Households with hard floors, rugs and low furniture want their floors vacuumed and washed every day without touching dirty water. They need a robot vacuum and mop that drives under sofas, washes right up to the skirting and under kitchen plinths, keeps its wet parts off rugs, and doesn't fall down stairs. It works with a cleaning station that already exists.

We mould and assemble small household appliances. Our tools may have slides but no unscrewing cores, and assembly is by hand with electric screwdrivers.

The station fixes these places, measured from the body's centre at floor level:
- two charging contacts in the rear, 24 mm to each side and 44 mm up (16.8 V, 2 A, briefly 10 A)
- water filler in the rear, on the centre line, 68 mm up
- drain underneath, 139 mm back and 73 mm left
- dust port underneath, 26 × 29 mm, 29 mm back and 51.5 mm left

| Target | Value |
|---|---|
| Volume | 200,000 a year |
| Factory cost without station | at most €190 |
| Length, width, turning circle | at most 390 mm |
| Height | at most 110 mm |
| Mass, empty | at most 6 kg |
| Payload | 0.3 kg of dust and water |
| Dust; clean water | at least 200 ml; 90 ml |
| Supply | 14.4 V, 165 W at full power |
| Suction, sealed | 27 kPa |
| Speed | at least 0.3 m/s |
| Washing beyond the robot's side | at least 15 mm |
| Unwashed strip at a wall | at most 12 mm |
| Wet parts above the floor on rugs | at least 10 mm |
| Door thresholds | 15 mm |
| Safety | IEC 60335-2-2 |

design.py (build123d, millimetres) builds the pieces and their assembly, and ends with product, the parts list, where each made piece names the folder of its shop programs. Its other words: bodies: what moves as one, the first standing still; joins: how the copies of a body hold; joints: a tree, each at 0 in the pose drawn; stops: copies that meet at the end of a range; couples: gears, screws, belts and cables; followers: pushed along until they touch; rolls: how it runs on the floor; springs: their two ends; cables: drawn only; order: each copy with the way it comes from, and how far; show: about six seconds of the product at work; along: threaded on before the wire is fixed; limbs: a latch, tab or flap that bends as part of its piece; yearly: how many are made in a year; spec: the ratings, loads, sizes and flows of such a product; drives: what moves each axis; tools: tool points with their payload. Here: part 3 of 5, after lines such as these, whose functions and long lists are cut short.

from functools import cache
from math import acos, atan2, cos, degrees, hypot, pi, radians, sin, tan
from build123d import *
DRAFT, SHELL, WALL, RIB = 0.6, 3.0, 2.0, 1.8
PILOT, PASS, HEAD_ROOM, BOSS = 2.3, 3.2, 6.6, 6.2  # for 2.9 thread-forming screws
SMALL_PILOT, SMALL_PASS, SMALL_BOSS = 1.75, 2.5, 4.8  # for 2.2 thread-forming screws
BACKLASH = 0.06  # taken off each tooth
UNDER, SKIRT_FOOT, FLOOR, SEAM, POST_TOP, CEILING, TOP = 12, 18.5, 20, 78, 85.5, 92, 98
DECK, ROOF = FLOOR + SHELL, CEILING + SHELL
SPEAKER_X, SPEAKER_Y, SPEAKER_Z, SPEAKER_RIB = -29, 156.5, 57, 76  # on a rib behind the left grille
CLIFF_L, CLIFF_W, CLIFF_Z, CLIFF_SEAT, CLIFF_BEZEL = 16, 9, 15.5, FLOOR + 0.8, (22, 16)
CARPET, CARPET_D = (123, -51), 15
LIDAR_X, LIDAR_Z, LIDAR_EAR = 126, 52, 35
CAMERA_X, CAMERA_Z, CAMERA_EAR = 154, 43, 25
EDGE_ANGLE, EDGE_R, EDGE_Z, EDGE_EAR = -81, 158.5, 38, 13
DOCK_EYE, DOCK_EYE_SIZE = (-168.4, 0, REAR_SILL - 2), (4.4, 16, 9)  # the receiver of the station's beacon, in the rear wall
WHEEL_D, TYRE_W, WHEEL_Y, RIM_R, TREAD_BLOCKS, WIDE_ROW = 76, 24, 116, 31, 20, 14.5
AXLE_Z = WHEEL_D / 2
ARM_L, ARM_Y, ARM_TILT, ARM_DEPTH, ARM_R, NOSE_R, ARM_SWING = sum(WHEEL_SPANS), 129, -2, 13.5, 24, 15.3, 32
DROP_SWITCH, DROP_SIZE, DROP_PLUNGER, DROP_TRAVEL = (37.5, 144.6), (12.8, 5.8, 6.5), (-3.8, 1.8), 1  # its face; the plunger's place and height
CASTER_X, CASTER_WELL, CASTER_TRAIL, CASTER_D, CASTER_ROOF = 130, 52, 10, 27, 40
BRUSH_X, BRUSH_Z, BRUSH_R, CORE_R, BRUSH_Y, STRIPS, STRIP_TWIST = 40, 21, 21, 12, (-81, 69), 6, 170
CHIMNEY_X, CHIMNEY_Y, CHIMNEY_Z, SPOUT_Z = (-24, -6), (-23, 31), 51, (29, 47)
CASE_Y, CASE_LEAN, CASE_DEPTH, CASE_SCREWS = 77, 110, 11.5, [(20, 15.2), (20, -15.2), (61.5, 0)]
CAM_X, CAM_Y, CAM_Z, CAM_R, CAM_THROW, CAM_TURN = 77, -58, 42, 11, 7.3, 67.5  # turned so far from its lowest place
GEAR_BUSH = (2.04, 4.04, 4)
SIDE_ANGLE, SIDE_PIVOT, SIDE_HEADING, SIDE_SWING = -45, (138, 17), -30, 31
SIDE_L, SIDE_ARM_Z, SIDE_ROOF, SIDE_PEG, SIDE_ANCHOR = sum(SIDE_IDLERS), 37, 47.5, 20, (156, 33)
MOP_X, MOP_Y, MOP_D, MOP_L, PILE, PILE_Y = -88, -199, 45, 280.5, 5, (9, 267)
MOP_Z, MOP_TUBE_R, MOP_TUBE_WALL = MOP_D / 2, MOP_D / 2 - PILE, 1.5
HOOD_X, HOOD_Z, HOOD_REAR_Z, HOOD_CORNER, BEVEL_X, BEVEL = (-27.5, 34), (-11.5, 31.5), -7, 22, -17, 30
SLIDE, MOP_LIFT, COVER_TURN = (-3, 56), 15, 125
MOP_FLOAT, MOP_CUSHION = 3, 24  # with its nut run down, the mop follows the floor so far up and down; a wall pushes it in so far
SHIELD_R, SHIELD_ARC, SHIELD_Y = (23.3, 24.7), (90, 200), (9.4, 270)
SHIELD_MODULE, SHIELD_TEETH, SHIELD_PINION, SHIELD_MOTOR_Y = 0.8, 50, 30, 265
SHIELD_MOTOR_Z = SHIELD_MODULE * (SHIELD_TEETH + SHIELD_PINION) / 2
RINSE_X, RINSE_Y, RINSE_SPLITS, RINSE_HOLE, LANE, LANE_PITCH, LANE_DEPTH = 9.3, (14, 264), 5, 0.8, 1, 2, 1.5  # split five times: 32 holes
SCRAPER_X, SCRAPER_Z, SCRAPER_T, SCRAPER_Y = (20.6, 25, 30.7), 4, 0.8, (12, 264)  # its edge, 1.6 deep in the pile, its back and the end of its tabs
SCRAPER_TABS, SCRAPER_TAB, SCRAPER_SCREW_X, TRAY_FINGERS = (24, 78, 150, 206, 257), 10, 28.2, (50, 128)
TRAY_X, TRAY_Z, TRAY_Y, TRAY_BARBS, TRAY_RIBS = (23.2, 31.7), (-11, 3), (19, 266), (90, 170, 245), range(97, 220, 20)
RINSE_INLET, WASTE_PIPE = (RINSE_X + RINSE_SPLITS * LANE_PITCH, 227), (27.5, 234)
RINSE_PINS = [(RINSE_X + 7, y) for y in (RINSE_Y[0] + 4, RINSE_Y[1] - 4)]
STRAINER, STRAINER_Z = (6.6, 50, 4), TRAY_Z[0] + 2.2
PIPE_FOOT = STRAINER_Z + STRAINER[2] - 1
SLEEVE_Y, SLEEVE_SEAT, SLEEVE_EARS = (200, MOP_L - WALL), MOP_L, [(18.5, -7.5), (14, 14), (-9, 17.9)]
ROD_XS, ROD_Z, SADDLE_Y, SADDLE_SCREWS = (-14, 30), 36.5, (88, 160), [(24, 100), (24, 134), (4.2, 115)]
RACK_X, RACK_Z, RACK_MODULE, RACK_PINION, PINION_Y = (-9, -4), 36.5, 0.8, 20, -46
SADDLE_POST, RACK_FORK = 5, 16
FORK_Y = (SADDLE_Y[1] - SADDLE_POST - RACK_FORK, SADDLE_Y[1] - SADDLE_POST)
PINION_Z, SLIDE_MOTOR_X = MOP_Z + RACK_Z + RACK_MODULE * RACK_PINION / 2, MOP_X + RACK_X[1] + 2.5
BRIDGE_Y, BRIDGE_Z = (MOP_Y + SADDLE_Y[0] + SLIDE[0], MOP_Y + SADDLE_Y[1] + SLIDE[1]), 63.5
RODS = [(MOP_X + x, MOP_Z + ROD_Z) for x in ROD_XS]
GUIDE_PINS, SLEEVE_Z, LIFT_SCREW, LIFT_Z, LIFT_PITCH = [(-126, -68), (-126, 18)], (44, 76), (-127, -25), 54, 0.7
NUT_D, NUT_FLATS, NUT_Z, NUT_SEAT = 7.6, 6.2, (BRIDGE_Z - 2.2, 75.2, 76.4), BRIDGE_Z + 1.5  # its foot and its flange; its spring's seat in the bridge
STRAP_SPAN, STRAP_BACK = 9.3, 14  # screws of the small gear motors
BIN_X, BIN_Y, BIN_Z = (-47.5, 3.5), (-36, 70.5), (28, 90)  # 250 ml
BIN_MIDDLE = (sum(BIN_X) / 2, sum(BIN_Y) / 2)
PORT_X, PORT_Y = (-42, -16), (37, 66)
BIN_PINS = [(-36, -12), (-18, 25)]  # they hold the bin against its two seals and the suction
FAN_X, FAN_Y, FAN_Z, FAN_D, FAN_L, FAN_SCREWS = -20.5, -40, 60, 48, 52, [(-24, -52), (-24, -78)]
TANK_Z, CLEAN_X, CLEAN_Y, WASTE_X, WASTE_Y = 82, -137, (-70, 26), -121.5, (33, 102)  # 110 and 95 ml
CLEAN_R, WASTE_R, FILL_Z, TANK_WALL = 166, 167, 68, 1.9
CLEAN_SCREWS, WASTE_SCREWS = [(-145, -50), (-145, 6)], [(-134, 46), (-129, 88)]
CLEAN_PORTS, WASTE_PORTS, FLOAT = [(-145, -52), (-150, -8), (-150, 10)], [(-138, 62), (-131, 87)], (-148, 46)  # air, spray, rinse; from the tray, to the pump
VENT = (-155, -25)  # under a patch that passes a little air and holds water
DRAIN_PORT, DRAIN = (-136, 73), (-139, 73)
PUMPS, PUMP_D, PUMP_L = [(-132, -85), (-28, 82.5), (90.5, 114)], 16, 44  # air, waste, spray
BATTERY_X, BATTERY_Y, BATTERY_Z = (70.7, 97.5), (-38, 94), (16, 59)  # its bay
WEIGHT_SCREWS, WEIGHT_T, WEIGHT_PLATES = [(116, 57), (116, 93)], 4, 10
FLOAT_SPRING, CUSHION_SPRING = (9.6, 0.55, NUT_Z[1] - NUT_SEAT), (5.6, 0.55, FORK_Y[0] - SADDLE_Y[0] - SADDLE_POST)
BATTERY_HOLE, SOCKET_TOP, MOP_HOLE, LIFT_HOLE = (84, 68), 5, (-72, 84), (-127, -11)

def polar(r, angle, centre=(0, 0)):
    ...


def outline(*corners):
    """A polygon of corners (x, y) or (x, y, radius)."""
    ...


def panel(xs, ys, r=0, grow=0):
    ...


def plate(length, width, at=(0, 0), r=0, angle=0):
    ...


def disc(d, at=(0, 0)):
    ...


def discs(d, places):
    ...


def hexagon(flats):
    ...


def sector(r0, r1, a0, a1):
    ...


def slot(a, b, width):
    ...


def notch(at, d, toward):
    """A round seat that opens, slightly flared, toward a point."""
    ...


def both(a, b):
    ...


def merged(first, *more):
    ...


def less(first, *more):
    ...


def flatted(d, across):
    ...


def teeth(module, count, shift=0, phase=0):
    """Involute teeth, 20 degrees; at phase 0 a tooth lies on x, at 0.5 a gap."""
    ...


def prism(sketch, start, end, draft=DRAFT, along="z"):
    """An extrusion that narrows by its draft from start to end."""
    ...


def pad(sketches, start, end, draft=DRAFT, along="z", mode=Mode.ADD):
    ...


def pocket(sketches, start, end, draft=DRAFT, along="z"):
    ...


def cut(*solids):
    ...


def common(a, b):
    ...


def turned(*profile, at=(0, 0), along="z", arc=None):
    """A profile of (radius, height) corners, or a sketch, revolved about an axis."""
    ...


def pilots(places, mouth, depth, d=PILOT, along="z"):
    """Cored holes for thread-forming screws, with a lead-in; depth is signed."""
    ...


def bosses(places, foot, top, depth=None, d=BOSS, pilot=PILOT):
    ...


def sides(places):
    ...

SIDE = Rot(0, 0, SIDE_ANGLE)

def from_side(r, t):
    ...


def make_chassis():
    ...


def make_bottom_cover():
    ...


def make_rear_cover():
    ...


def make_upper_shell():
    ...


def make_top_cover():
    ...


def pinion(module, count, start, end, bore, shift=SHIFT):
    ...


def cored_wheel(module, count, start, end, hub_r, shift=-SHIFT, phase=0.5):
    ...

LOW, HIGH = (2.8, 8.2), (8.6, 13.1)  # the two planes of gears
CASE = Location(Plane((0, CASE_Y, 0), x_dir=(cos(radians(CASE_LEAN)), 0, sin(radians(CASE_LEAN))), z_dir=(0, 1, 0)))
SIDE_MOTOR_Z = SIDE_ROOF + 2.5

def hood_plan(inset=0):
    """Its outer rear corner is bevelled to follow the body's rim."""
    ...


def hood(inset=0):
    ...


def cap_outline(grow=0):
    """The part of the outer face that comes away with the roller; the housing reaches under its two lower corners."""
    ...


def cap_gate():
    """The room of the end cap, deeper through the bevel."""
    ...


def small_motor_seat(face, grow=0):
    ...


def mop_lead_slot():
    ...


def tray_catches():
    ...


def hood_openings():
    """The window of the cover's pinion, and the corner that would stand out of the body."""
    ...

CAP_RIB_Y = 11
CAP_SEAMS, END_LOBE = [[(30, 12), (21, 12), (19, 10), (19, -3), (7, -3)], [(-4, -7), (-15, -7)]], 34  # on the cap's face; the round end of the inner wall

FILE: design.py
@cache
def make_mop_housing():
    (x0, x1), (z0, z1), ceiling = HOOD_X, HOOD_Z, HOOD_Z[1] - WALL
    straps, seat_z = [(s * STRAP_SPAN, SHIELD_MOTOR_Y - STRAP_BACK) for s in (1, -1)], SHIELD_MOTOR_Z - 5
    with BuildPart() as housing:
        add(hood())
        cut(hood(WALL))
        pad(panel((-7.6, 7.6), (SHIELD_MOTOR_Y - 31, SHIELD_MOTOR_Y + 1.6)), ceiling + 0.6, SHIELD_R[1] + 0.7)
        bosses(straps, ceiling + 0.4, SHIELD_MOTOR_Z + 5, 7, 5.2, SMALL_PILOT)
        pocket(small_motor_seat(SHIELD_MOTOR_Y, 0.05), SHIELD_MOTOR_Z + 6, seat_z)
        pocket(panel((-2.4, 2.4), (SHIELD_MOTOR_Y - 1, SHIELD_MOTOR_Y + 3)), z1 + 1, SHIELD_MOTOR_Z - 2.4)
        cut(*hood_openings())
        # the gate for the end cap, and the raised rear edge
        cut(*cap_gate())
        pocket(panel((x0 - 1, x0 + WALL + 1), (-1, MOP_L + 1)), z0 - 1, HOOD_REAR_Z, 0)
        pad(plate(2.4, 1.9, (x1 - WALL - 0.7, CAP_RIB_Y)), ceiling + 0.5, 4)
        # bosses of saddle and scraper, fingers that keep the tray on its catches, pins of the nozzle bar, water ports
        pad(discs(BOSS + 0.4, SADDLE_SCREWS), ceiling + 1, z1 - 7.8)
        pilots(SADDLE_SCREWS, z1, -6.6)
        ties = [*((y, 2.1) for y in SCRAPER_TABS), *((y, 0.95) for y in TRAY_FINGERS), (WASTE_PIPE[1], 2.3)]
        pad([panel((SCRAPER_SCREW_X + 0.4, x1 - 1), (y - half, y + half)) for y, half in ties], ceiling + 0.1, SCRAPER_Z)
        bosses([(SCRAPER_SCREW_X, y) for y in SCRAPER_TABS], ceiling + 0.1, SCRAPER_Z, 16, SMALL_BOSS - 0.2, SMALL_PILOT)
        pad([panel((TRAY_X[1] - 3.6, TRAY_X[1] - 0.85), (y - 1.1, y + 1.1)) for y in TRAY_FINGERS], ceiling + 0.1, -1)
        pad(discs(2.4, RINSE_PINS), ceiling + 0.5, ceiling - 1.2, 0)
        pad(disc(6.4, WASTE_PIPE), ceiling + 1, PIPE_FOOT)
        pocket(disc(3.9, WASTE_PIPE), z1 - 4, TRAY_Z[0])
        pocket(discs(4, [WASTE_PIPE]), z1 + 1, z1 - 4, 0)
        pocket(disc(4, RINSE_INLET), z1 + 1, ceiling - 0.01, 0)
        # catches of the tray, lobe and holes of the motor sleeve
        add(common(prism(disc(END_LOBE), MOP_L - 5, MOP_L + 5, 0, "y"), prism(panel((-20, 20), (MOP_L - WALL + 0.05, MOP_L - 0.1)), z0, -END_LOBE)))
        pocket(tray_catches(), x1 + 1, x1 - WALL - 1, 0, "x")
        pad(discs(5.4, SLEEVE_EARS), MOP_L - 1, SLEEVE_SEAT, 0, "y")
        pocket([*discs(SMALL_PASS, SLEEVE_EARS), mop_lead_slot()], MOP_L + 1, SLEEVE_Y[1] - 1, 0, "y")
    return housing.part


@cache
def make_mop_cap():
    hook, rib = HOOD_X[1] - WALL - 2.1, CAP_RIB_Y + 0.3
    with BuildPart() as cap:
        add(common(prism(cap_outline(), 0, PILE_Y[0], along="y"), prism(less(hood_plan(), hood_plan(WALL)), -30, 30, 0)))
        add(turned((3.13, 1), (10.4, 1), (10.3, 5), (4.93, 5), (4.78, 19.5), (4.4, 20), (2.9, 20), along="y"))
        add(common(prism(sector(MOP_D / 2 - 1.4, MOP_D / 2 + 0.2, 20, 186), WALL, PILE_Y[0] - 0.4, along="y"), prism(hood_plan(1), -30, 30, 0)))
        pocket(disc(17.06), -1, 3.4, along="y")
        pocket([slot(a, b, 0.6) for seam in CAP_SEAMS for a, b in zip(seam, seam[1:])], -1, 0.4, 0, "y")
        profile = outline((hook - 1.6, 1), (hook, 1), (hook, rib), (hook + 1.17, rib + 1.67), (hook + 1.17, rib + 2), (hook - 0.3, rib + 4.3), (hook - 1.35, rib + 4.3))
        add(common(prism(profile, 5, 15, 0), prism(panel((0, 40), (6, 14)), 0, rib + 5, along="y")))
    return cap.part


@cache
def make_cap_button():
    """It is fixed: the cap is pulled off over the ramp of its hook"""
    with BuildPart() as button:
        add(turned((0, -0.5), (8.46, 0, 0.5), (8.46, 3), (8.2, 3.4), (7.1, 3.4), (7, 1.3), (0, 1.1)))
    return button.part


@cache
def make_mop_tube():
    with BuildPart() as tube:
        pad(disc(2 * MOP_TUBE_R), *PILE_Y, 0)
        pocket(disc(2 * (MOP_TUBE_R - MOP_TUBE_WALL)), *PILE_Y, 0)
    return tube.part


@cache
def make_mop_pile():
    """Polyester, with its butt seam welded shut, so that the scraper finds no edge."""
    with BuildPart() as pile:
        pad(less(disc(MOP_D), disc(2 * MOP_TUBE_R)), *PILE_Y, 0)
    return pile.part


IDLE_BUSH_Y, DRIVE_BUSH_Y = (5.3, 10.3), (PILE_Y[1] - 8, PILE_Y[1])


@cache
def make_idle_plug():
    r, y = MOP_TUBE_R - MOP_TUBE_WALL - 0.03, PILE_Y[0]
    with BuildPart() as plug:
        add(turned((5.99, IDLE_BUSH_Y[0]), (7.8, IDLE_BUSH_Y[0]), (7.85, y - 1.6), (MOP_TUBE_R + 1, y - 1.6), (MOP_TUBE_R + 1, y), (r, y), (r, y + 3), (r - 0.3, y + 8), (r - 1.8, y + 8), (r - 1.9, y + 0.4),
                   (7.85, y + 0.4), (7.75, y + 7), (5.4, y + 7), (5.35, IDLE_BUSH_Y[1]), (5.945, IDLE_BUSH_Y[1])))
    return plug.part


DOG_Y = (SLEEVE_Y[0] - 15, SLEEVE_Y[0] - 6.5)


@cache
def make_drive_plug():
    r, (y0, y1) = MOP_TUBE_R - MOP_TUBE_WALL - 0.03, DOG_Y
    with BuildPart() as plug:
        add(turned((0, y0 - 2.2), (r, y0 - 2.2), (r, y0 + 0.8), (r - 0.2, y1), (r - 1.8, y1), (r - 1.9, y0 - 0.2), (0, y0 - 0.2)))
        pad(hexagon(14.4), y0 - 1, y1)
        pocket(hexagon(10.6), y1 + 0.01, y0 - 0.2)
    return plug.part


@cache
def make_drive_dog():
    with BuildPart() as dog:
        pad(hexagon(10.15), DOG_Y[1], DOG_Y[0])
        pocket(flatted(3.96, 3.46), DOG_Y[0] - 1, DOG_Y[1] + 1, 0)
    return dog.part


@cache
def make_motor_sleeve():
    """The roller's driven end runs on it, next to the wall, and the dog only turns the roller."""
    y0, y1 = SLEEVE_Y
    ears = [(x, -z) for x, z in SLEEVE_EARS]
    with BuildPart() as sleeve:
        add(turned((2.3, y0), (14.35, y0, 1), (14.98, PILE_Y[1] + 0.3), (15.73, PILE_Y[1] + 0.3), (15.85, y1), (13.5, y1), (12.65, y0 + WALL), (2.3, y0 + WALL)))
        pad(disc(11), y0, y0 - 3)
        pocket(disc(8), y0 - 4, y0, 0)
        pad([slot(at, (at[0] * 0.8, at[1] * 0.8), 4.8) for at in ears], y1, y1 - 4.6)
        pilots(ears, y1, -4.7, SMALL_PILOT)
        pocket(discs(PASS, MOP_MOTOR_HOLES), y0 - 1, y0 + 3, 0)
        # its end follows the draft of the housing's wall
        lean = lambda z: y1 - (z - HOOD_Z[0] + 3) * tan(radians(DRAFT))
        pocket(outline((30, lean(-30)), (30, y1 + 2), (-30, y1 + 2), (-30, lean(30))), -30, 30, 0, "x")
    return sleeve.part


MOP_LEAD, SLEEVE_PLUG_Y = (-3, 11), (267, 271)


@cache
def make_sleeve_plug():
    """It keeps the water from the motor. The lead is laid in through its slit, which closes in the sleeve."""
    x, y = MOP_LEAD[0], -MOP_LEAD[1]
    with BuildPart() as plug:
        pad(disc(27.4), *SLEEVE_PLUG_Y[::-1], 2)
        pocket([slot((x - 0.7, y), (x + 0.7, y), 1.3), slot((x, y), (x, -16), 0.8)], SLEEVE_Y[0], SLEEVE_Y[1], 0)
    return plug.part


SHIELD_TURN, SHIELD_HOOK, SHIELD_HOOK_Y = sum(SHIELD_ARC) / 2 - 90, 226, 7.2


@cache
def make_mop_shield():
    """The cover that closes under the lifted roller, with its crown toward -y. The hook at its free end hangs on the end cap's rim."""
    start, end = (SHIELD_TURN - a for a in SHIELD_ARC[::-1])
    with BuildPart() as shield:
        pad(sector(*SHIELD_R, start, end), *SHIELD_Y, 0)
        pad(sector(*SHIELD_R, start, start + SHIELD_HOOK), SHIELD_HOOK_Y, SHIELD_Y[0], 0)
    return shield.part


@cache
def make_shield_gear():
    y0, y1, (a0, a1) = PILE_Y[1] + 0.5, SHIELD_Y[1], SHIELD_ARC
    with BuildPart() as gear:
        pad(both(teeth(SHIELD_MODULE, SHIELD_TEETH), merged(disc(35.6), sector(10, 25, -a0 - 11, COVER_TURN - a0 + 12))), y0, y1 + 3.6, 0)
        pad(sector(16.5, SHIELD_R[1] + 1.2, -a1 - 4, -a0 + 4), y0, y1, 0)
        pocket(disc(31.85), y0 - 1, y1 + 5, 0)
        pocket(sector(SHIELD_R[0] - 0.04, SHIELD_R[1] + 0.04, -a1 - 0.1, -a0 + 0.1), y0 - 1, y1 + 5, 0)
    return gear.part


@cache
def make_shield_pinion():
    with BuildPart() as gear:
        cored_wheel(SHIELD_MODULE, SHIELD_PINION, 5.4, 8.6, 3.4, 0)
        pocket(flatted(2.96, 2.46), 0, 12, 0)
    return gear.part


def rinse_lanes():
    """The channel from the inlet, which halves itself at each lane, so that the way to every hole is the same; and the holes."""
    middle, half, feed = sum(RINSE_Y) / 2, LANE / 2, RINSE_INLET[0]
    pitch = (RINSE_Y[1] - RINSE_Y[0] - 10) / (2**RINSE_SPLITS - 1)
    runs, ends = [panel((feed, feed), (middle, RINSE_INLET[1]), 0, half)], [middle]
    for k in reversed(range(RINSE_SPLITS)):
        x, reach = RINSE_X + k * LANE_PITCH, pitch * 2**k / 2
        runs += [run for y in ends for run in (panel((x, x + LANE_PITCH), (y, y), 0, half), panel((x, x), (y - reach, y + reach), 0, half if k else half + 0.05))]
        ends = [y + s * reach for y in ends for s in (-1, 1)]
    return merged(*runs), [(RINSE_X, y) for y in ends]


@cache
def make_nozzle_bar():
    """It is welded under the housing's top, which closes its channels."""
    top, (lanes, holes) = HOOD_Z[1] - WALL, rinse_lanes()
    with BuildPart() as bar:
        pad(merged(panel((RINSE_X - 1.5, RINSE_INLET[0] + 1.5), RINSE_Y, 2), disc(6.4, RINSE_INLET)), top, top - SHELL)
        pocket([lanes, disc(4.1, RINSE_INLET), *discs(2.5, RINSE_PINS)], top + 0.01, top - LANE_DEPTH, 0)
        pocket(discs(RINSE_HOLE, holes), top - SHELL - 1, top, 0)
    return bar.part


def scraper_corners():
    """What it wrings from the pile runs over its back, between the tabs, into the tray."""
    (edge, back, tip), (y0, y1) = SCRAPER_X, SCRAPER_Y
    steps = sorted([*((y, SCRAPER_TAB / 2, tip) for y in SCRAPER_TABS), (WASTE_PIPE[1], 4, back - 1)])
    return [(edge, y0, 1), (back, y0, 1), *(c for y, half, x in steps for c in ((back, y - half, 0.4), (x, y - half, 0.4), (x, y + half, 0.4), (back, y + half, 0.4))), (back, y1, 1), (edge, y1, 1)]


@cache
def make_scraper():
    with BuildPart() as scraper:
        pad(outline(*scraper_corners()), 0, SCRAPER_T, 0)
        pocket(discs(SMALL_PASS, [(SCRAPER_SCREW_X, y) for y in SCRAPER_TABS]), -1, 1, 0)
    return scraper.part


CATCH_Y = (PILE_Y[0] - 5, TRAY_Y[0])


def tray_tongue(grow=0):
    return panel((TRAY_X[0] + 2.6, TRAY_X[1] - 2), (TRAY_Z[0] + 3, TRAY_Z[0] + 5), 0, grow)


@cache
def make_drip_tray():
    (x0, x1), (z0, z1) = TRAY_X, TRAY_Z
    with BuildPart() as tray:
        pad(panel(TRAY_X, TRAY_Y, 1.4), z1, z0)
        pocket(panel(TRAY_X, TRAY_Y, 0.4, -1), z1 + 0.01, STRAINER_Z)
        pocket([panel((x0 + 1.2, x1 - 1.2), (a + 0.6, b - 0.6)) for a, b in zip([76, *TRAY_RIBS], [*TRAY_RIBS, TRAY_Y[1] - 3])] + [panel((x0 + 1.2, x1 - 1.2), (32, 71))], z0 - 1, z0 + 1.2, 0)
        for y in TRAY_BARBS:
            pad(outline((x1 - 0.5, z1 - 2), (x1 - 0.05, z1 - 2), (x1 + 0.75, z1 - 1.2), (x1 + 0.75, z1 - 0.9), (x1 - 0.05, z1), (x1 - 0.5, z1)), y - 4, y + 4, 0, "y")
        pad(discs(1.4, [(WASTE_PIPE[0], WASTE_PIPE[1] + s * (STRAINER[1] / 2 + 0.6)) for s in (1, -1)]), STRAINER_Z, STRAINER_Z + STRAINER[2])  # the strainer is wedged between them and the walls
        pad(tray_tongue(), TRAY_Y[0] + 0.5, CATCH_Y[0] + 4, along="y")
        pad(panel((x0 + 1.9, x1 - 1.9), (TRAY_Y[0] - 0.25, TRAY_Y[0] + 0.8)), z0 + 3, z1)
    return tray.part


@cache
def make_tray_button():
    """A grip: the tray is pulled down by it, off the ramps of its catches"""
    (x0, x1), z0 = TRAY_X, TRAY_Z[0]
    with BuildPart() as button:
        pad(panel((x0, x1), (z0 - 0.4, z0 + 7.4), 1.2), TRAY_Y[0] - 0.3, CATCH_Y[0], along="y")
        pocket(tray_tongue(-0.02), TRAY_Y[0] + 0.5, CATCH_Y[0] + 2.5, along="y")
        pocket(disc(2 * SHIELD_R[1] + 1), CATCH_Y[0] - 1, SHIELD_Y[0] + 0.4, along="y")  # room for the cover's hook
    return button.part

@cache
def make_strainer():
    """Open-cell foam under the waste pipe's mouth; it comes out with the tray, to be rinsed."""
    return soft_pad(*STRAINER, 1)


@cache
def make_saddle():
    (y0, y1), z0, stop = SADDLE_Y, HOOD_Z[1], FORK_Y[0] - MOP_CUSHION
    with BuildPart() as saddle:
        pad(panel((ROD_XS[0] - 3.6, ROD_XS[1] + 3.6), SADDLE_Y), z0, z0 + WALL, 0)
        pad(panel((RACK_X[0] - 1.9, RACK_X[0] - 0.25), (stop - 5, stop)), z0 + WALL, z0 + WALL + 1.8, 0)
        for a, b in ((y0, y0 + SADDLE_POST), (y1, y1 - SADDLE_POST)):
            pad([both(notch((x, ROD_Z), 7, (x, z0 - 5)), panel((-50, 50), (z0 + 1, 50))) for x in ROD_XS], a, b, 0, "y")
        pocket(discs(4.2, [(x, ROD_Z) for x in ROD_XS]), y0 - 1, y1 + 1, 0, "y")
        pocket(discs(PASS, SADDLE_SCREWS), z0 - 1, z0 + 3, 0)
    return saddle.part


RACK_FOOT = HOOD_Z[1] + WALL + 0.1


@cache
def make_slide_rack():
    """It slides on the saddle, with its fork under the rear rod. The cushion spring holds the fork against the saddle's post."""
    pitch, lean, root, tip, x = RACK_MODULE * pi, RACK_MODULE * tan(radians(20)), RACK_Z - 1.25 * RACK_MODULE, RACK_Z + RACK_MODULE, ROD_XS[0]
    spots, half = [PINION_Y - MOP_Y + (k + 0.5) * pitch for k in range(-25, 3)], pitch / 4 - BACKLASH / 2
    flanks = [c for y in spots for c in ((y - half - 1.25 * lean, root), (y - half + lean, tip), (y + half - lean, tip), (y + half + 1.25 * lean, root))]
    with BuildPart() as rack:
        pad(outline((flanks[0][0], RACK_FOOT), *flanks, (flanks[-1][0], RACK_FOOT)), *RACK_X, 0, "x")
        pad(panel((x, RACK_X[0] + 1), FORK_Y), RACK_FOOT, root - 0.2, 0)
        pad(panel((x - 3.5, x + 3.9), FORK_Y), RACK_FOOT, ROD_Z + 2.4)
        pocket(notch((x, ROD_Z), 4.2, (x, ROD_Z + 6)), FORK_Y[0] - 1, FORK_Y[1] + 1, 0, "y")
    return rack.part


@cache
def make_slide_pinion():
    return pinion(RACK_MODULE, RACK_PINION, 2.5, 7.5, flatted(2.96, 2.46), 0)


def nut_plan(grow=0):
    return both(disc(NUT_D + 2 * grow), plate(20, NUT_FLATS + 2 * grow))


@cache
def bridge_casting():
    """The first guide pin runs in two bushes; the second, in a slot, only keeps it from turning."""
    (y0, y1), top, (sleeve, (slot_x, slot_y)) = BRIDGE_Y, BRIDGE_Z + SHELL, GUIDE_PINS
    xs, face = (RODS[0][0] - 5, RODS[1][0] + 4.4), SLIDE_MOTOR_X
    arms = [slot(at, (xs[0] + 3, at[1] - (at[1] > 0) * 3), width) for at, width in zip((*GUIDE_PINS, LIFT_SCREW), (10, 10, 13.4))]
    with BuildPart() as bridge:
        pad(merged(panel(xs, (y0 - 4, y1 + 4), 1), *arms), BRIDGE_Z, top, 1)
        for a, b in ((y0, y0 - 3.8), (y1, y1 + 3.8)):
            add([common(prism(notch(at, 7.6, (at[0], top + 8)), a, b, 0, "y"), prism(panel((-200, 0), (a, b)), BRIDGE_Z + 1, 40, 1)) for at in RODS])
        pad([*(panel((x, x + 2.8), (y0 - 3, y1 + 3)) for x in (xs[0] + 0.3, xs[1] - 3.1)),
             *(panel((x + clear, xs[0] + 1.5), (y - (y > 0) - 1.4, y - (y > 0) + 1.4)) for (x, y), clear in zip((*GUIDE_PINS, LIFT_SCREW), (2.5, 3.5, 6)))], top, top + 7, 1)
        pad(disc(9.6, sleeve), top, SLEEVE_Z[1], 1)
        pad(disc(9.6, sleeve), BRIDGE_Z, SLEEVE_Z[0], 1)
        for z in (SLEEVE_Z[0] - 1, SLEEVE_Z[1] + 1):
            pocket(disc(5.2, sleeve), z, BRIDGE_Z, 1.2)
        pocket([slot((slot_x, slot_y - 0.6), (slot_x, slot_y + 0.6), 4.35), nut_plan(0.2).moved(Pos(*LIFT_SCREW))], top + 0.01, BRIDGE_Z - 0.01, 1.2)
        pocket(disc(FLOAT_SPRING[0] + 0.8, LIFT_SCREW), top + 0.01, NUT_SEAT, 3)
        # cradle of the slide motor
        pad(panel((face - 1.7, face + 23.5), (PINION_Y - 7.7, PINION_Y + 7.7)), BRIDGE_Z + 1, PINION_Z - 6.5)
        bosses([(face + STRAP_BACK, PINION_Y + s * STRAP_SPAN) for s in (1, -1)], top, PINION_Z + 5, 6, 5.2, SMALL_PILOT)
        pocket(panel((face - 0.1, face + 22), (PINION_Y - 6.15, PINION_Y + 6.15)), PINION_Z + 6, PINION_Z - 5)
        pocket(panel((face + 21, face + 28.15), (PINION_Y - 6.15, PINION_Y + 6.15)), top + 1, PINION_Z - 5)
        pocket(plate(4, 4.8, (face - 1, PINION_Y)), top + 1, PINION_Z - 2.4)
        pocket([panel((face - 11, face - 1.8), (PINION_Y - 9.6, PINION_Y + 9.6)), *discs(7.5, [(MOP_X + x, MOP_Y + y) for x, y in SADDLE_SCREWS])], top + 0.01, BRIDGE_Z - 1, 1)
    return bridge.part


BUSH_SEAT, ROD_SEATS, LEAD_IN = 6, (4.05, 3.97), 0.3  # reamed; a rod slips through the first post and is pressed into the second


def mouth(d, face, way, at, along="z"):
    """The countersink of a seat; way points into it."""
    return turned((0, face - way), (d / 2 + LEAD_IN + 1, face - way), (d / 2 - 0.1, face + way * (LEAD_IN + 0.1)), (0, face + way * (LEAD_IN + 0.1)), at=at, along=along)


@cache
def make_bridge():
    with BuildPart() as bridge:
        add(bridge_casting())
        pocket(disc(BUSH_SEAT, GUIDE_PINS[0]), SLEEVE_Z[0] - 1, SLEEVE_Z[1] + 1, 0)
        for d, y, way in zip(ROD_SEATS, BRIDGE_Y, (-1, 1)):
            pocket(discs(d, RODS), y - way, y + 5 * way, 0, "y")
        cut(*(mouth(BUSH_SEAT, z, way, GUIDE_PINS[0]) for z, way in zip(SLEEVE_Z, (1, -1))), *(mouth(ROD_SEATS[0], BRIDGE_Y[0] - 3.65, 1, at, "y") for at in RODS))
    return bridge.part


NUT_TAP, NUT_GROOVE = 3.3, (6, 0.75)  # for M4, and for its E-clip


def lift_nut(bore):
    foot, flange, top = NUT_Z
    with BuildPart() as nut:
        pad(nut_plan(), foot, flange, 0)
        pad(disc(FLOAT_SPRING[0] + 0.6), flange, top, 0)
        pad(disc(NUT_D + 0.6), NUT_SEAT + 2 * MOP_FLOAT, flange, 0)
        pocket(less(disc(12), disc(NUT_GROOVE[0])), BRIDGE_Z - NUT_GROOVE[1], BRIDGE_Z, 0)
        pocket(disc(bore), foot - 1, top + 1, 0)
    return nut.part


@cache
def make_lift_nut():
    """It lifts the bridge by its clip, and presses it down through the float spring; its collar ends the float."""
    return lift_nut(4)


STRAP_T, STRAP_SIZE = 1, (2 * STRAP_SPAN + 6, 7)


@cache
def make_motor_strap():
    with BuildPart() as strap:
        pad(plate(*STRAP_SIZE, r=1), 0, STRAP_T, 0)
        pocket(discs(SMALL_PASS, [(STRAP_SPAN, 0), (-STRAP_SPAN, 0)]), -1, 2, 0)
    return strap.part


# Air

BIN_WALL, INLET, OUTLET_D = 2, ((CHIMNEY_Y[0] + 6, CHIMNEY_Y[1] - 6), (BRUSH_Z + SPOUT_Z[0] + 4, BRUSH_Z + SPOUT_Z[1])), 32
FILTER_Y, SEAL_T, SEAL_W = (BIN_Y[0] + BIN_WALL + 2, BIN_Y[0] + BIN_WALL + 9), 1.5, 3.5
BIN_LID_Z, BIN_CATCH_Z, BIN_CATCH_W, GRIP = BIN_Z[1] + 1, BIN_Z[1] - 5.8, 8, (26, 18, 11)  # the two finger wells of the grip
INLET_FLAP = (48, 21, 0.5)
FLAP_SCREWS, FLAP_HOLE, FLAP_T = [(PORT_X[0] + 6.3, y) for y in (PORT_Y[0] + 8, PORT_Y[1] - 8)], SMALL_BOSS + 0.1, 1
LEAF_T, LEAF_X, LEAF_W, LEAF_RISE = 0.1, (PORT_X[0] + 2.5, PORT_X[0] + 9.8, PORT_X[1] - 3), 10, 0.2  # its heel, its bend and its tip
LEAF_Z = BIN_Z[0] - FLAP_T - LEAF_T
FLAP_CORNERS = [(PORT_X[i] + 0.8 - 1.6 * i, PORT_Y[j] + 0.8 - 1.6 * j, 1.5) for i, j in ((0, 0), (1, 0), (1, 1), (0, 1))]


@cache
def make_bin():
    (z0, z1), (x, _), port_y = BIN_Z, BIN_MIDDLE, sum(PORT_Y) / 2
    with BuildPart() as tub:
        pad(panel(BIN_X, BIN_Y, 3.5), z1, z0)
        chamfer(tub.edges().group_by(Axis.Z)[0], 1.2)  # leads it past its two seals
        pad(panel((x - BIN_CATCH_W / 2, x + BIN_CATCH_W / 2), (BIN_Y[0] - 0.85, BIN_Y[1] + 0.85)), z1, BIN_CATCH_Z)
        pocket(panel(BIN_X, BIN_Y, 1.5, -BIN_WALL), z1 + 0.01, z0 + BIN_WALL)
        for side, s in zip(BIN_X, (1, -1)):  # the filter's guides
            corner = outline(*((side + s * u, FILTER_Y[0] - v) for u, v in ((1, 0.1), (2, 2.7), (5, 2.7), (5, 0.1))))
            pad([corner, plate(3.8, 2.4, (side + s * 3.1, FILTER_Y[1] + 1.3))], z0 + 1.5, z1 - 4)
        pad(discs(4, BIN_PINS), z0, z0 - 4, 1)
        # the emptying port, with a bar that bears its flap against the suction
        pad(discs(SMALL_BOSS, FLAP_SCREWS), z0, LEAF_Z + LEAF_T, 0)
        pad(discs(SMALL_BOSS, FLAP_SCREWS), z0 + 1, z0 + 7.5)
        pilots(FLAP_SCREWS, LEAF_Z + LEAF_T, 7, SMALL_PILOT)
        pocket([panel((PORT_X[0] + 9, PORT_X[1] - 3.5), (port_y + s * 0.8, port_y + s * 10.5), 2) for s in (1, -1)], z0 - 1, z0 + 3, 0)
        pocket(panel(*INLET, 3), BIN_X[1] + 1, BIN_X[1] - 3.5, 0, "x")
        pocket(disc(OUTLET_D, (FAN_X, FAN_Z)), BIN_Y[0] - 1, BIN_Y[0] + 3.5, 0, "y")
    return tub.part


@cache
def make_bin_lid():
    """Two fingers in its wells lift the bin out; a thumb under the flared end of either latch opens it."""
    (x, y), z, top, catch, (wide, long, deep) = BIN_MIDDLE, BIN_LID_Z, BIN_LID_Z + BIN_WALL, BIN_CATCH_Z, GRIP
    section = [(-0.5, top), (1.35, top), (1.47, catch), (2.3, catch - 2), (1.05, catch - 2), (0.22, catch - 0.8), (0.12, z), (-0.5, z)]
    with BuildPart() as lid:
        pad(panel(BIN_X, BIN_Y, 3.5), z, top, 0)
        pad([plate(1.6, BIN_Y[1] - FILTER_Y[1] - 9, (x + s * (wide / 2 + 0.8), (BIN_Y[1] + FILTER_Y[1]) / 2)) for s in (1, -1)], z, z - 7)
        pad(plate(wide + 3.6, 2 * long + 6, BIN_MIDDLE, 6.8), z, top - deep - 1.8)
        pocket([plate(wide, long, (x, y + s * (long / 2 + 1.2)), 5) for s in (1, -1)], top + 0.01, top - deep)
        for end, s in zip(BIN_Y, (-1, 1)):
            add(common(prism(outline(*((end + s * u, v) for u, v in section)), x - 10, x + 10, 0, "x"), prism(plate(BIN_CATCH_W + 6.8, 10, (x, end)), catch - 2, top)))
            pocket(plate(BIN_CATCH_W + 0.6, 4, (x, end + s * 2)), top + 0.01, catch)
    return lid.part


def seal_window():
    xs = (BIN_X[0] + SEAL_W, BIN_X[1] - SEAL_W)
    return [(xs[i], y, 1.5) for i, y in ((0, FILTER_Y[1]), (1, FILTER_Y[1]), (1, BIN_Y[1] - SEAL_W), (0, BIN_Y[1] - SEAL_W))]


@cache
def make_bin_seal():
    """Foam, squeezed from 1.5 to 1 on the bin's rim and on the filter."""
    with BuildPart() as seal:
        pad(less(panel(BIN_X, BIN_Y, 3.5), outline(*seal_window())), 0, SEAL_T, 0)
    return seal.part


@cache
def make_bin_flap():
    """The station's suction draws it open against its leaf spring."""
    with BuildPart() as flap:
        pad(outline(*FLAP_CORNERS), 0, FLAP_T, 0)
        pocket(discs(FLAP_HOLE, FLAP_SCREWS), -1, 2, 0)
    return flap.part


def leaf_corners():
    (heel, bend, tip), middle, foot = LEAF_X, sum(PORT_Y) / 2, FLAP_SCREWS[1][1] + 3 - sum(PORT_Y) / 2
    side = [(heel, foot, 1), (bend - 1, foot, 1), (bend - 1, LEAF_W / 2, 0.5), (tip, LEAF_W / 2, 2)]
    return [*((x, middle - y, r) for x, y, r in side), *((x, middle + y, r) for x, y, r in side[::-1])]


@cache
def make_flap_spring():
    """As it lies on the flap; free, it is bent 8 degrees further."""
    (heel, bend, tip), t = LEAF_X, LEAF_T
    rise = (tip + 1 - bend) * tan(radians(LEAF_RISE))
    with BuildPart() as leaf:
        pad(outline((heel - 1, 0), (bend, 0), (tip + 1, rise), (tip + 1, rise + t), (bend, t), (heel - 1, t)), *PORT_Y, 0, "y")
        pad(less(outline(*leaf_corners()), *discs(SMALL_PASS, FLAP_SCREWS)), -1, 2, 0, mode=Mode.INTERSECT)
    return leaf.part


@cache
def make_inlet_flap():
    """It hangs inside the inlet by its upper edge, and the air lifts it."""
    return soft_pad(*INLET_FLAP, 2)


@cache
def make_fan_boot():
    """About the fan's axis, from the fan's inlet; its lip seals on the bin."""
    r, reach = FAN_D / 2, BIN_Y[0] - FAN_Y + 1.05
    with BuildPart() as boot:
        add(turned((r - 0.25, 42), (r + 1.85, 42), (r + 2.3, 2), (r + 3.6, 2), (r + 3.6, 0), (r + 1, -1.6), (20, -1.6), (21.5, -reach), (20.2, -reach), (18, -1.6), (18, 0), (r - 0.25, 0)))
    return boot.part


DUCT_R, DUCT_WALL, DUCT_Y = FAN_D / 2 + 2.1, 2.2, (FAN_Y - 2, FAN_Y - 46)


def duct_bore():
    return prism(disc(2 * DUCT_R, (FAN_X, FAN_Z)), DUCT_Y[0] + 0.01, DUCT_Y[1] - 1, along="y")


@cache
def make_fan_duct():
    foot = FAN_Z - DUCT_R + 3
    with BuildPart() as duct:
        pad(disc(2 * (DUCT_R + DUCT_WALL), (FAN_X, FAN_Z)), *DUCT_Y, 0, "y")
        pad([*discs(BOSS + 0.4, FAN_SCREWS), slot(*FAN_SCREWS, 2.2)], foot, DECK)
        pad([plate(21, 2.2, (FAN_X, y)) for _, y in FAN_SCREWS], foot, DECK)
        cut(duct_bore())
        pilots(FAN_SCREWS, DECK, 7.2)
    return duct.part


SILENCER, BATTERY_PAD, PAD_CORNER = (46, 38, 3), (18, 110, 1.5), 3


def soft_pad(length, width, thick, corner=PAD_CORNER):
    with BuildPart() as sheet:
        pad(plate(length, width, r=corner), 0, thick, 0)
    return sheet.part


@cache
def make_silencer():
    return soft_pad(*SILENCER)


@cache
def make_battery_pad():
    return soft_pad(*BATTERY_PAD)


# Water

def clean_plan(inset=0):
    return both(disc(2 * (CLEAN_R - inset)), panel((-200, CLEAN_X), CLEAN_Y, 0, -inset))


def waste_plan(inset=0):
    return both(disc(2 * (WASTE_R - inset)), panel((-200, WASTE_X), WASTE_Y, 0, -inset))


def tank(shape, screws):
    pad(shape(), TANK_Z, DECK)
    pocket(shape(TANK_WALL), TANK_Z + 0.01, DECK + TANK_WALL)
    pad(discs(BOSS, screws), DECK + 1, DECK + 9)
    pilots(screws, DECK, 7.2)


def tank_lid(shape, ports, socket, *vents):
    """Welded on; its rim locates it."""
    pad(shape(), TANK_Z, TANK_Z + WALL, 0)
    pad(less(shape(TANK_WALL + 0.15), shape(TANK_WALL + 1.3)), TANK_Z, TANK_Z - 1.5, 0)
    pad(discs(7, ports), TANK_Z, TANK_Z - socket)
    pocket(discs(4.1, ports), TANK_Z - socket - 0.01, TANK_Z - 1)
    pocket([*discs(4, ports), *discs(1.5, vents)], TANK_Z - 1.01, TANK_Z + 3, 0)


@cache
def make_clean_tank():
    with BuildPart() as tub:
        tank(clean_plan, CLEAN_SCREWS)
        pocket(disc(8, (0, FILL_Z)), -170, -160, 0, "x")
    return tub.part


@cache
def make_clean_lid():
    with BuildPart() as lid:
        tank_lid(clean_plan, CLEAN_PORTS, 7, VENT)
    return lid.part


@cache
def make_waste_tank():
    with BuildPart() as tub:
        tank(waste_plan, WASTE_SCREWS)
        pad(disc(12.4, DRAIN), DECK, UNDER + 3)
        pocket(disc(8.7, DRAIN), UNDER + 2, DECK + 3)
    return tub.part


@cache
def make_waste_lid():
    with BuildPart() as lid:
        tank_lid(waste_plan, [*WASTE_PORTS, FLOAT], 3)
    return lid.part


DIP_D, DIP_WALL, DIP_L = 3.9, 0.7, TANK_Z - DECK - 5


@cache
def make_dip_tube():
    with BuildPart() as tube:
        add(turned((DIP_D / 2 - DIP_WALL, 0), (DIP_D / 2, 0), (DIP_D / 2, DIP_L), (DIP_D / 2 - DIP_WALL, DIP_L)))
    return tube.part


@cache
def make_pump_cradle():
    r = PUMP_D / 2
    with BuildPart() as cup:
        add(turned((3, 0), (r + 1.55, 0), (r + 1.65, 20), (r - 0.1, 20), (r - 0.1, WALL), (3, WALL)))
    return cup.part


# Bought parts. Motors have their shaft along z from the mounting face.

def screw(d, length, head, high, tip):
    with BuildPart() as part:
        add(turned((0, -length), (d / 2 * (0.2 if tip else 0.76), -length), (d / 2, -length + d * (0.8 if tip else 0.12)), (d / 2, 0), (head / 2, 0), (head / 2, high * 0.55), (head * 0.32, high), (0, high)))
        pocket(merged(plate(head * 0.5, d * 0.22), plate(d * 0.22, head * 0.5)), high + 1, high * 0.4, 0)
    return part.part


def ring(bore, outside, start, end):
    with BuildPart() as part:
        add(turned((bore / 2, start), (outside / 2, start), (outside / 2, end), (bore / 2, end)))
    return part.part


def bearing(bore, outside, width):
    """Inner and outer ring."""
    race = bore + 0.32 * (outside - bore)
    return ring(bore, race, 0, width), ring(race + 0.4, outside, 0, width)


def dowel(d, length):
    with BuildPart() as pin:
        add(turned((0, 0), (0.4 * d, 0), (d / 2, 0.1 * d), (d / 2, length - 0.1 * d), (0.4 * d, length), (0, length)))
    return pin.part


def shaft(d, length, flat=None, flat_from=2):
    with BuildPart() as part:
        pad(disc(d), -6, length, 0)
        if flat:
            pocket(panel((flat - d / 2, d), (-d, d)), flat_from, length + 1, 0)
    return part.part


def can_motor(d, length, nose, tail, shaft_d, holes, thread):
    """nose and tail: diameter and length."""
    with BuildPart() as motor:
        add(turned((0, -length - tail[1]), (tail[0] / 2, -length - tail[1]), (tail[0] / 2, -length), (d / 2, -length, 1), (d / 2, 0, 0.8), (nose[0] / 2, 0), (nose[0] / 2, nose[1]), (0, nose[1])))
        pocket(disc(shaft_d + 0.1), -6.1, 5, 0)
        pocket(discs(thread, holes), 1, -4, 0)
    return motor.part


def tapped(holes, d, pitch, depth=4):
    return [{"male": False, "d": d, "pitch": pitch, "from": [x, y, 0], "to": [x, y, -depth]} for x, y in holes]


WHEEL_MOTOR_HOLES, BRUSH_MOTOR_HOLES, SIDE_MOTOR_HOLES = [(0, 8.5), (0, -8.5)], [(0, 8), (0, -8)], [(0, 7.5), (0, -7.5)]
MOP_MOTOR_HOLES, SMALL_MOTOR_HOLES = [(8.5, 0), (-8.5, 0)], [(4.5, 0), (-4.5, 0)]


def make_small_motor():
    """N20 gear motor with its encoder."""
    with BuildPart() as motor:
        pad(plate(12, 10, r=0.5), -9, 0, 0)
        pad(both(disc(12), plate(13, 10)), -24, -9, 0)
        pad(plate(11, 9, r=1), -28, -24, 0)
        pad(disc(4), 0, 0.7, 0)
        pocket(disc(3.1), -6.1, 1, 0)
        pocket(discs(1.6, SMALL_MOTOR_HOLES), 1, -3, 0)
    return motor.part


def make_lead_screw():
    with BuildPart() as part:
        add(turned((0, -6), (1.5, -6), (1.5, 2), (2, 2), (2, 31.5), (1.6, 32), (0, 32)))
    return part.part


def make_fan():
    """Its inlet face is z = 0; the air leaves round the motor at the far end."""
    r = FAN_D / 2
    with BuildPart() as fan:
        add(turned((14, 0), (r, 0, 1), (r, FAN_L - 8), (r - 2, FAN_L - 8), (r - 2, 14), (19, 8), (14, 3)))
        add(turned((1.6, 16), (15, 16), (15, FAN_L - 1), (0, FAN_L - 1), (0, 22), (1.6, 22)))
        pad([plate(9, 1.2, polar(18.6, a), 0, a) for a in range(0, 360, 60)], 18, FAN_L - 12, 0)
    return fan.part


def make_impeller():
    with BuildPart() as impeller:
        add(turned((0, 4), (3, 4.5), (6, 11), (18, 14), (18, 15.5), (1.5, 15.5), (1.5, 21.9), (0, 21.9)))
        pad([plate(10, 0.8, polar(8, a), 0, a + 20) for a in range(0, 360, 40)], 6, 14.5, 0)
    return impeller.part


NOZZLES, TWIN_NOZZLES = [(4, 0), (-4, 0)], [polar(4.5, a) for a in (180, -60, 60)]


def hose_barb(tip, length, at, along="z"):
    """For silicone hose 2 x 3.2."""
    return turned((0, tip - length), (1.25, tip - length), (1.25, tip - 2), (1.5, tip - 2), (1.1, tip), (0, tip), at=at, along=along)


def make_pump(nozzles):
    with BuildPart() as pump:
        add(turned((0, 0), (PUMP_D / 2, 0, 1), (PUMP_D / 2, PUMP_L, 0.5), (0, PUMP_L)))
        add([hose_barb(PUMP_L + 5, 5, at) for at in nozzles])
    return pump.part


def make_elbow():
    with BuildPart() as elbow:
        add(turned((0, -3), (1.97, -3), (1.97, 0), (3, 0), (3, 7, 1), (0, 7)))
        add(hose_barb(9, 9, (0, 4.5), "x"))
        pocket(disc(2), -4, 5.5, 0)
        pocket(disc(1.6, (0, 4.5)), 0, 10, 0, "x")
    return elbow.part


def make_float_switch():
    with BuildPart() as switch:
        add(turned((0, -22), (6, -22, 1), (6, -12, 1), (1.97, -12), (1.97, -6), (3.2, -6), (3.2, -5), (1.97, -5), (1.97, 1), (0, 1)))
    return switch.part


def make_valve(d, flange, neck):
    """Its barb springs out behind the wall; the station opens it."""
    with BuildPart() as valve:
        add(turned((1.5, 0), (flange / 2, 0), (flange / 2, 1.5), (d / 2, 1.5), (d / 2, 1.5 + neck), (d / 2 + 0.5, 1.5 + neck), (d / 2 - 1, 4 + neck), (0, 4 + neck), (0, 3), (1.5, 2)))
    return valve.part


def make_lidar():
    with BuildPart() as base:
        pad(slot((0, LIDAR_EAR), (0, -LIDAR_EAR), 9), 0, 2, 0)
        pad(disc(42), 0, 9.5, 0)
        pocket(discs(PASS, sides([(0, LIDAR_EAR)])), -1, 3, 0)
        pocket(disc(10.1), 3.9, 10, 0)
    return base.part


def make_lidar_head():
    with BuildPart() as head:
        add(turned((0, 4), (5, 4), (5, 9.7), (19, 9.7), (19, 24, 2), (0, 24)))
        pocket(discs(8, [(-6, 16), (6, 16)]), 20, 14, 0, "x")
    return head.part


def make_camera():
    with BuildPart() as camera:
        pad(panel((-3.5, 7.5), (-20, 20), 1), 0, 13, 0)
        pad(slot((0, CAMERA_EAR), (0, -CAMERA_EAR), 6.8), 0, 2, 0)
        pad(discs(6, [(-12, 5), (0, 5), (12, 5)]), 7, 9, 0, "x")
        pocket(discs(PASS, sides([(0, CAMERA_EAR)])), -1, 3, 0)
    return camera.part


def make_edge_sensor():
    with BuildPart() as sensor:
        pad(plate(5, 20, r=1), 0, 20, 0)
        pad(slot((0, EDGE_EAR), (0, -EDGE_EAR), 4.8), 0, 2, 0)
        pad(discs(5, [(-5, 12), (5, 12)]), 2, 3.5, 0, "x")
        pocket(discs(SMALL_PASS, sides([(0, EDGE_EAR)])), -1, 3, 0)
    return sensor.part


def make_cliff_sensor():
    with BuildPart() as sensor:
        pad(plate(CLIFF_L - 0.06, CLIFF_W - 0.06, r=1.5), 0, CLIFF_SEAT - CLIFF_Z, 0)
        pocket([plate(5.6, 6, (s * 3.6, 0), 1) for s in (1, -1)], -1, 1, 0)
    return sensor.part


def make_dock_receiver():
    """Two cells in tunnels; the beacon's beams fall on both when the robot backs in straight."""
    deep, wide, high = DOCK_EYE_SIZE
    with BuildPart() as receiver:
        pad(plate(deep, wide, r=0.5), 0, high, 0)
        pocket([plate(5, 3.4, (s * 3.4, 5), 1) for s in (1, -1)], -deep, -0.4, 0, "x")
    return receiver.part


def make_carpet_sensor():
    with BuildPart() as sensor:
        add(turned((0, 0.5), (6, 0.5), (6, 0), (CARPET_D / 2 - 0.03, 0), (CARPET_D / 2 - 0.03, 11), (0, 11)))
    return sensor.part


def make_bump_sensor():
    """A slotted light barrier, with an ear and a locating peg; z = 0 is its mounting face."""
    with BuildPart() as sensor:
        pad(panel((-3.6, 3.5), (-3, 3)), -12.5, 0, 0)
        pad(slot((-7, 0), (-3, 0), 5), -2, 0, 0)
        pad(disc(1.6), 0, 2, 0)
        pocket(panel((-0.5, 5), (-4, 4)), -10.8, -7.4, 0)
        pocket(disc(SMALL_PASS, (-7, 0)), -3, 1, 0)
    return sensor.part


def make_drop_switch():
    with BuildPart() as switch:
        pad(plate(*DROP_SIZE[:2]), 0, DROP_SIZE[2], 0)
        pocket(plate(1.5, 3.1, (DROP_PLUNGER[0], 0)), -1, 2 + DROP_TRAVEL, 0)
    return switch.part


def make_drop_plunger():
    with BuildPart() as plunger:
        pad(plate(1.4, 3, (DROP_PLUNGER[0], 0)), -DROP_PLUNGER[1], 2, 0)
    return plunger.part


def make_vision_module():
    (x, y0), (_, y1) = WEIGHT_SCREWS
    with BuildPart() as module:
        pad(panel((x - 11, x + 11), (y0 - 6, y1 + 5), 2), 0, 2, 0)
        pad(panel((x - 11, x + 11), (y0 + 5, y1 - 5)), 2, 6, 0)
        pad([plate(2, y1 - y0 - 10, (x + k * 5, (y0 + y1) / 2)) for k in range(-2, 3)], 6, 12, 0)
        pocket(discs(PASS, WEIGHT_SCREWS), -1, 3, 0)
    return module.part


def make_battery():
    with BuildPart() as battery:
        pad(panel(BATTERY_X, BATTERY_Y, 3, -0.6), 0, BATTERY_Z[1] - BATTERY_Z[0], 0)
        pocket(plate(14.4, 13.4, BATTERY_HOLE, 2), BATTERY_Z[1] - BATTERY_Z[0] - 7, BATTERY_Z[1], 0)
    return battery.part


def make_battery_socket():
    """The pack is pushed onto it from below; z = 0 is the bay's roof."""
    with BuildPart() as socket:
        pad(plate(13, 12, r=2), -6.8, 0, 0)
        pad(plate(9.8, 8.8, r=2), 0, SOCKET_TOP, 0)
        for s in (1, -1):
            pad(outline((s * 4, SHELL + 0.05), (s * 5, SHELL + 0.05), (s * 4, SOCKET_TOP)), -2.5, 2.5, 0, "x")
    return socket.part


def make_filter():
    """Its foam edge follows the bin's walls."""
    xs, zs = (BIN_X[0] + BIN_WALL + 0.64, BIN_X[1] - BIN_WALL - 0.64), (BIN_Z[0] + BIN_WALL, BIN_Z[1])
    lean = (zs[1] - zs[0]) * tan(radians(DRAFT))
    with BuildPart() as frame:
        pad(outline((xs[0], zs[0]), (xs[1], zs[0]), (xs[1] + lean, zs[1]), (xs[0] - lean, zs[1])), *FILTER_Y, 0, "y")
        pocket([panel((xs[0] + 3.5 + k * 4, xs[0] + 6.1 + k * 4), (zs[0] + 3, zs[1] - 3)) for k in range(10)], FILTER_Y[1] + 1, FILTER_Y[0] + 1, 0, "y")
    return frame.part


def make_speaker():
    with BuildPart() as speaker:
        add(turned((0, -5), (8, -5), (8, -3), (14, -2), (14, 0), (12.5, 0), (4, -1.5), (0, -1)))
    return speaker.part


def make_clip(groove, outside, thick):
    with BuildPart() as clip:
        pad(less(disc(outside), disc(groove), panel((0, outside), (-0.44 * groove, 0.44 * groove))), 0, thick, 0)
    return clip.part


# Places

UP, ALONG_Y, BACK_Y, ALONG_X = Rot(180, 0, 0), Rot(-90, 0, 0), Rot(90, 0, 0), Rot(0, 90, 0)
ARMS = [Location(Plane((0, s * ARM_Y, AXLE_Z), x_dir=(cos(radians(ARM_TILT)), 0, sin(radians(ARM_TILT))), z_dir=(0, s, 0))) for s in (1, -1)]
WHEELS = [Pos(0, s * WHEEL_Y, AXLE_Z) * ALONG_Y for s in (1, -1)]
BRUSH, MOP, CASTER = Pos(BRUSH_X, 0, BRUSH_Z), Pos(MOP_X, MOP_Y, MOP_Z), Pos(CASTER_X, 0, 0)
GEARS, ROLLER = BRUSH * CASE, MOP * ALONG_Y
BELLOWS = BRUSH * Location(Plane((CHIMNEY_X[0] - 0.4, sum(CHIMNEY_Y) / 2, sum(SPOUT_Z) / 2), x_dir=(0, 1, 0), z_dir=(-1, 0, 0)))
CORE = GEARS * Pos(0, 0, BRUSH_Y[0] - CASE_Y)
SIDE_ARM = SIDE * Pos(*SIDE_PIVOT) * Rot(0, 0, SIDE_HEADING)
SIDE_HUB = Pos((SIDE_ARM * Pos(SIDE_L, 0, 0)).position)
SIDE_MOTOR = SIDE_ARM * Pos(0, 0, SIDE_MOTOR_Z) * UP
SIDE_ENDS = [(SIDE_ARM * Pos(SIDE_PEG, 0, SIDE_ROOF + 6)).position, Vector(*from_side(*SIDE_ANCHOR), SIDE_ROOF + 6)]
SIDE_PULL = (SIDE_ENDS[1] - SIDE_ENDS[0]).normalized()
CAM_MOTOR = Location(Plane((CAM_X, CAM_Y, CAM_Z), x_dir=(0, -1, 0), z_dir=(-1, 0, 0)))
CAM = CAM_MOTOR * Rot(0, 0, CAM_TURN)
SLIDE_MOTOR = Location(Plane((SLIDE_MOTOR_X, PINION_Y, PINION_Z), x_dir=(0, 1, 0), z_dir=(-1, 0, 0)))
SHIELD_MOTOR = MOP * Pos(0, SHIELD_MOTOR_Y, SHIELD_MOTOR_Z) * ALONG_Y
LIFT_MOTOR = Pos(*LIFT_SCREW, LIFT_Z) * Rot(0, 0, 90)
MOP_MOTOR = MOP * Pos(0, SLEEVE_Y[0] + WALL, 0) * BACK_Y
STRAPS = [Pos(CAM_X + STRAP_BACK, CAM_Y, CAM_Z + 5) * Rot(0, 0, 90), Pos(SLIDE_MOTOR_X + STRAP_BACK, PINION_Y, PINION_Z + 5) * Rot(0, 0, 90), MOP * Pos(0, SHIELD_MOTOR_Y - STRAP_BACK, SHIELD_MOTOR_Z + 5)]
SPEAKER = Pos(SPEAKER_X, SPEAKER_Y + RIB / 2 + (SPEAKER_RIB - SPEAKER_Z) * tan(radians(DRAFT)), SPEAKER_Z) * Rot(DRAFT - 90, 0, 0) * Pos(0, 0, 5)
FAN, EDGE = Pos(FAN_X, FAN_Y, FAN_Z) * BACK_Y, Rot(0, 0, EDGE_ANGLE) * Pos(EDGE_R, 0, EDGE_Z)
ELBOWS = [*(Pos(*at, TANK_Z + WALL) * Rot(0, 0, a) for at, a in zip(CLEAN_PORTS + WASTE_PORTS, (-75, 45, 70, 0, 10))), *(MOP * Pos(*at, HOOD_Z[1]) * Rot(0, 0, 180) for at in (RINSE_INLET, WASTE_PIPE))]
DROPS = [Pos(*at, AXLE_Z + ARM_R + WALL + DROP_SIZE[0] / 2) * Rot(0, -90, 0) for at in sides([DROP_SWITCH])]
CUSHION = MOP * Pos(ROD_XS[0], SADDLE_Y[0] + SADDLE_POST, ROD_Z) * ALONG_Y
INLET_WALL = Pos(BIN_X[1] - BIN_WALL, sum(INLET[0]) / 2, BIN_Z[1]) * Rot(0, DRAFT, 0) * Location(Plane((0, 0, INLET[1][0] - 2 + INLET_FLAP[1] / 2 - BIN_Z[1]), x_dir=(0, -1, 0), z_dir=(-1, 0, 0)))

if __name__ == "__main__":
    long_screw, short_screw = (screw(2.9, length, 5.5, 2.4, True) for length in (9.5, 8))
    small_long_screw, small_screw = (screw(2.2, length, 4.2, 1.8, True) for length in (8, 6.5))
    m3_screw, m25_screw, m16_screw = screw(3, 5, 5.6, 2.4, False), screw(2.5, 5, 5, 2.1, False), screw(1.6, 4, 3.2, 1.3, False)
    (axle_inner, axle_outer), (lid_inner, lid_outer), (drive_inner, drive_outer), (idle_inner, idle_outer) = bearing(6, 13, 5), bearing(4, 9, 4), bearing(10, 19, 5), bearing(3, 7, 3)
    wheel_motor, wheel_rotor = can_motor(24.4, 30.8, (6.4, 1.5), (16, 2.6), 2, WHEEL_MOTOR_HOLES, 3), shaft(2, LOW[1])
    small_motor, small_shaft, magnet = make_small_motor(), shaft(3, 10, 2.5, 1), dowel(6, 3)
    bush, gear_bush, vent_patch = ring(4.06, 6.04, 0, 4), ring(*GEAR_BUSH[:2], 0, GEAR_BUSH[2]), prism(disc(7), 0, 0.3, 0)
    arm_pin, brush_pin, guide_pin, rod = dowel(2, 14), dowel(2, 12), dowel(4, 60), dowel(4, 140)
    pump, elbow, cliff_sensor, bump_sensor, drop_switch, drop_plunger = make_pump(NOZZLES), make_elbow(), make_cliff_sensor(), make_bump_sensor(), make_drop_switch(), make_drop_plunger()
    assembly = Compound(children=[
        Pos(0, 0, 0) * make_chassis(),  # Chassis-1
        Pos(0, 0, 0) * make_bottom_cover(),  # Bottom cover-1
        Pos(0, 0, 0) * make_rear_cover(),  # Rear cover-1
        Pos(0, 0, 0) * make_upper_shell(),  # Upper shell-1
        Pos(0, 0, 0) * make_top_cover(),  # Top cover-1
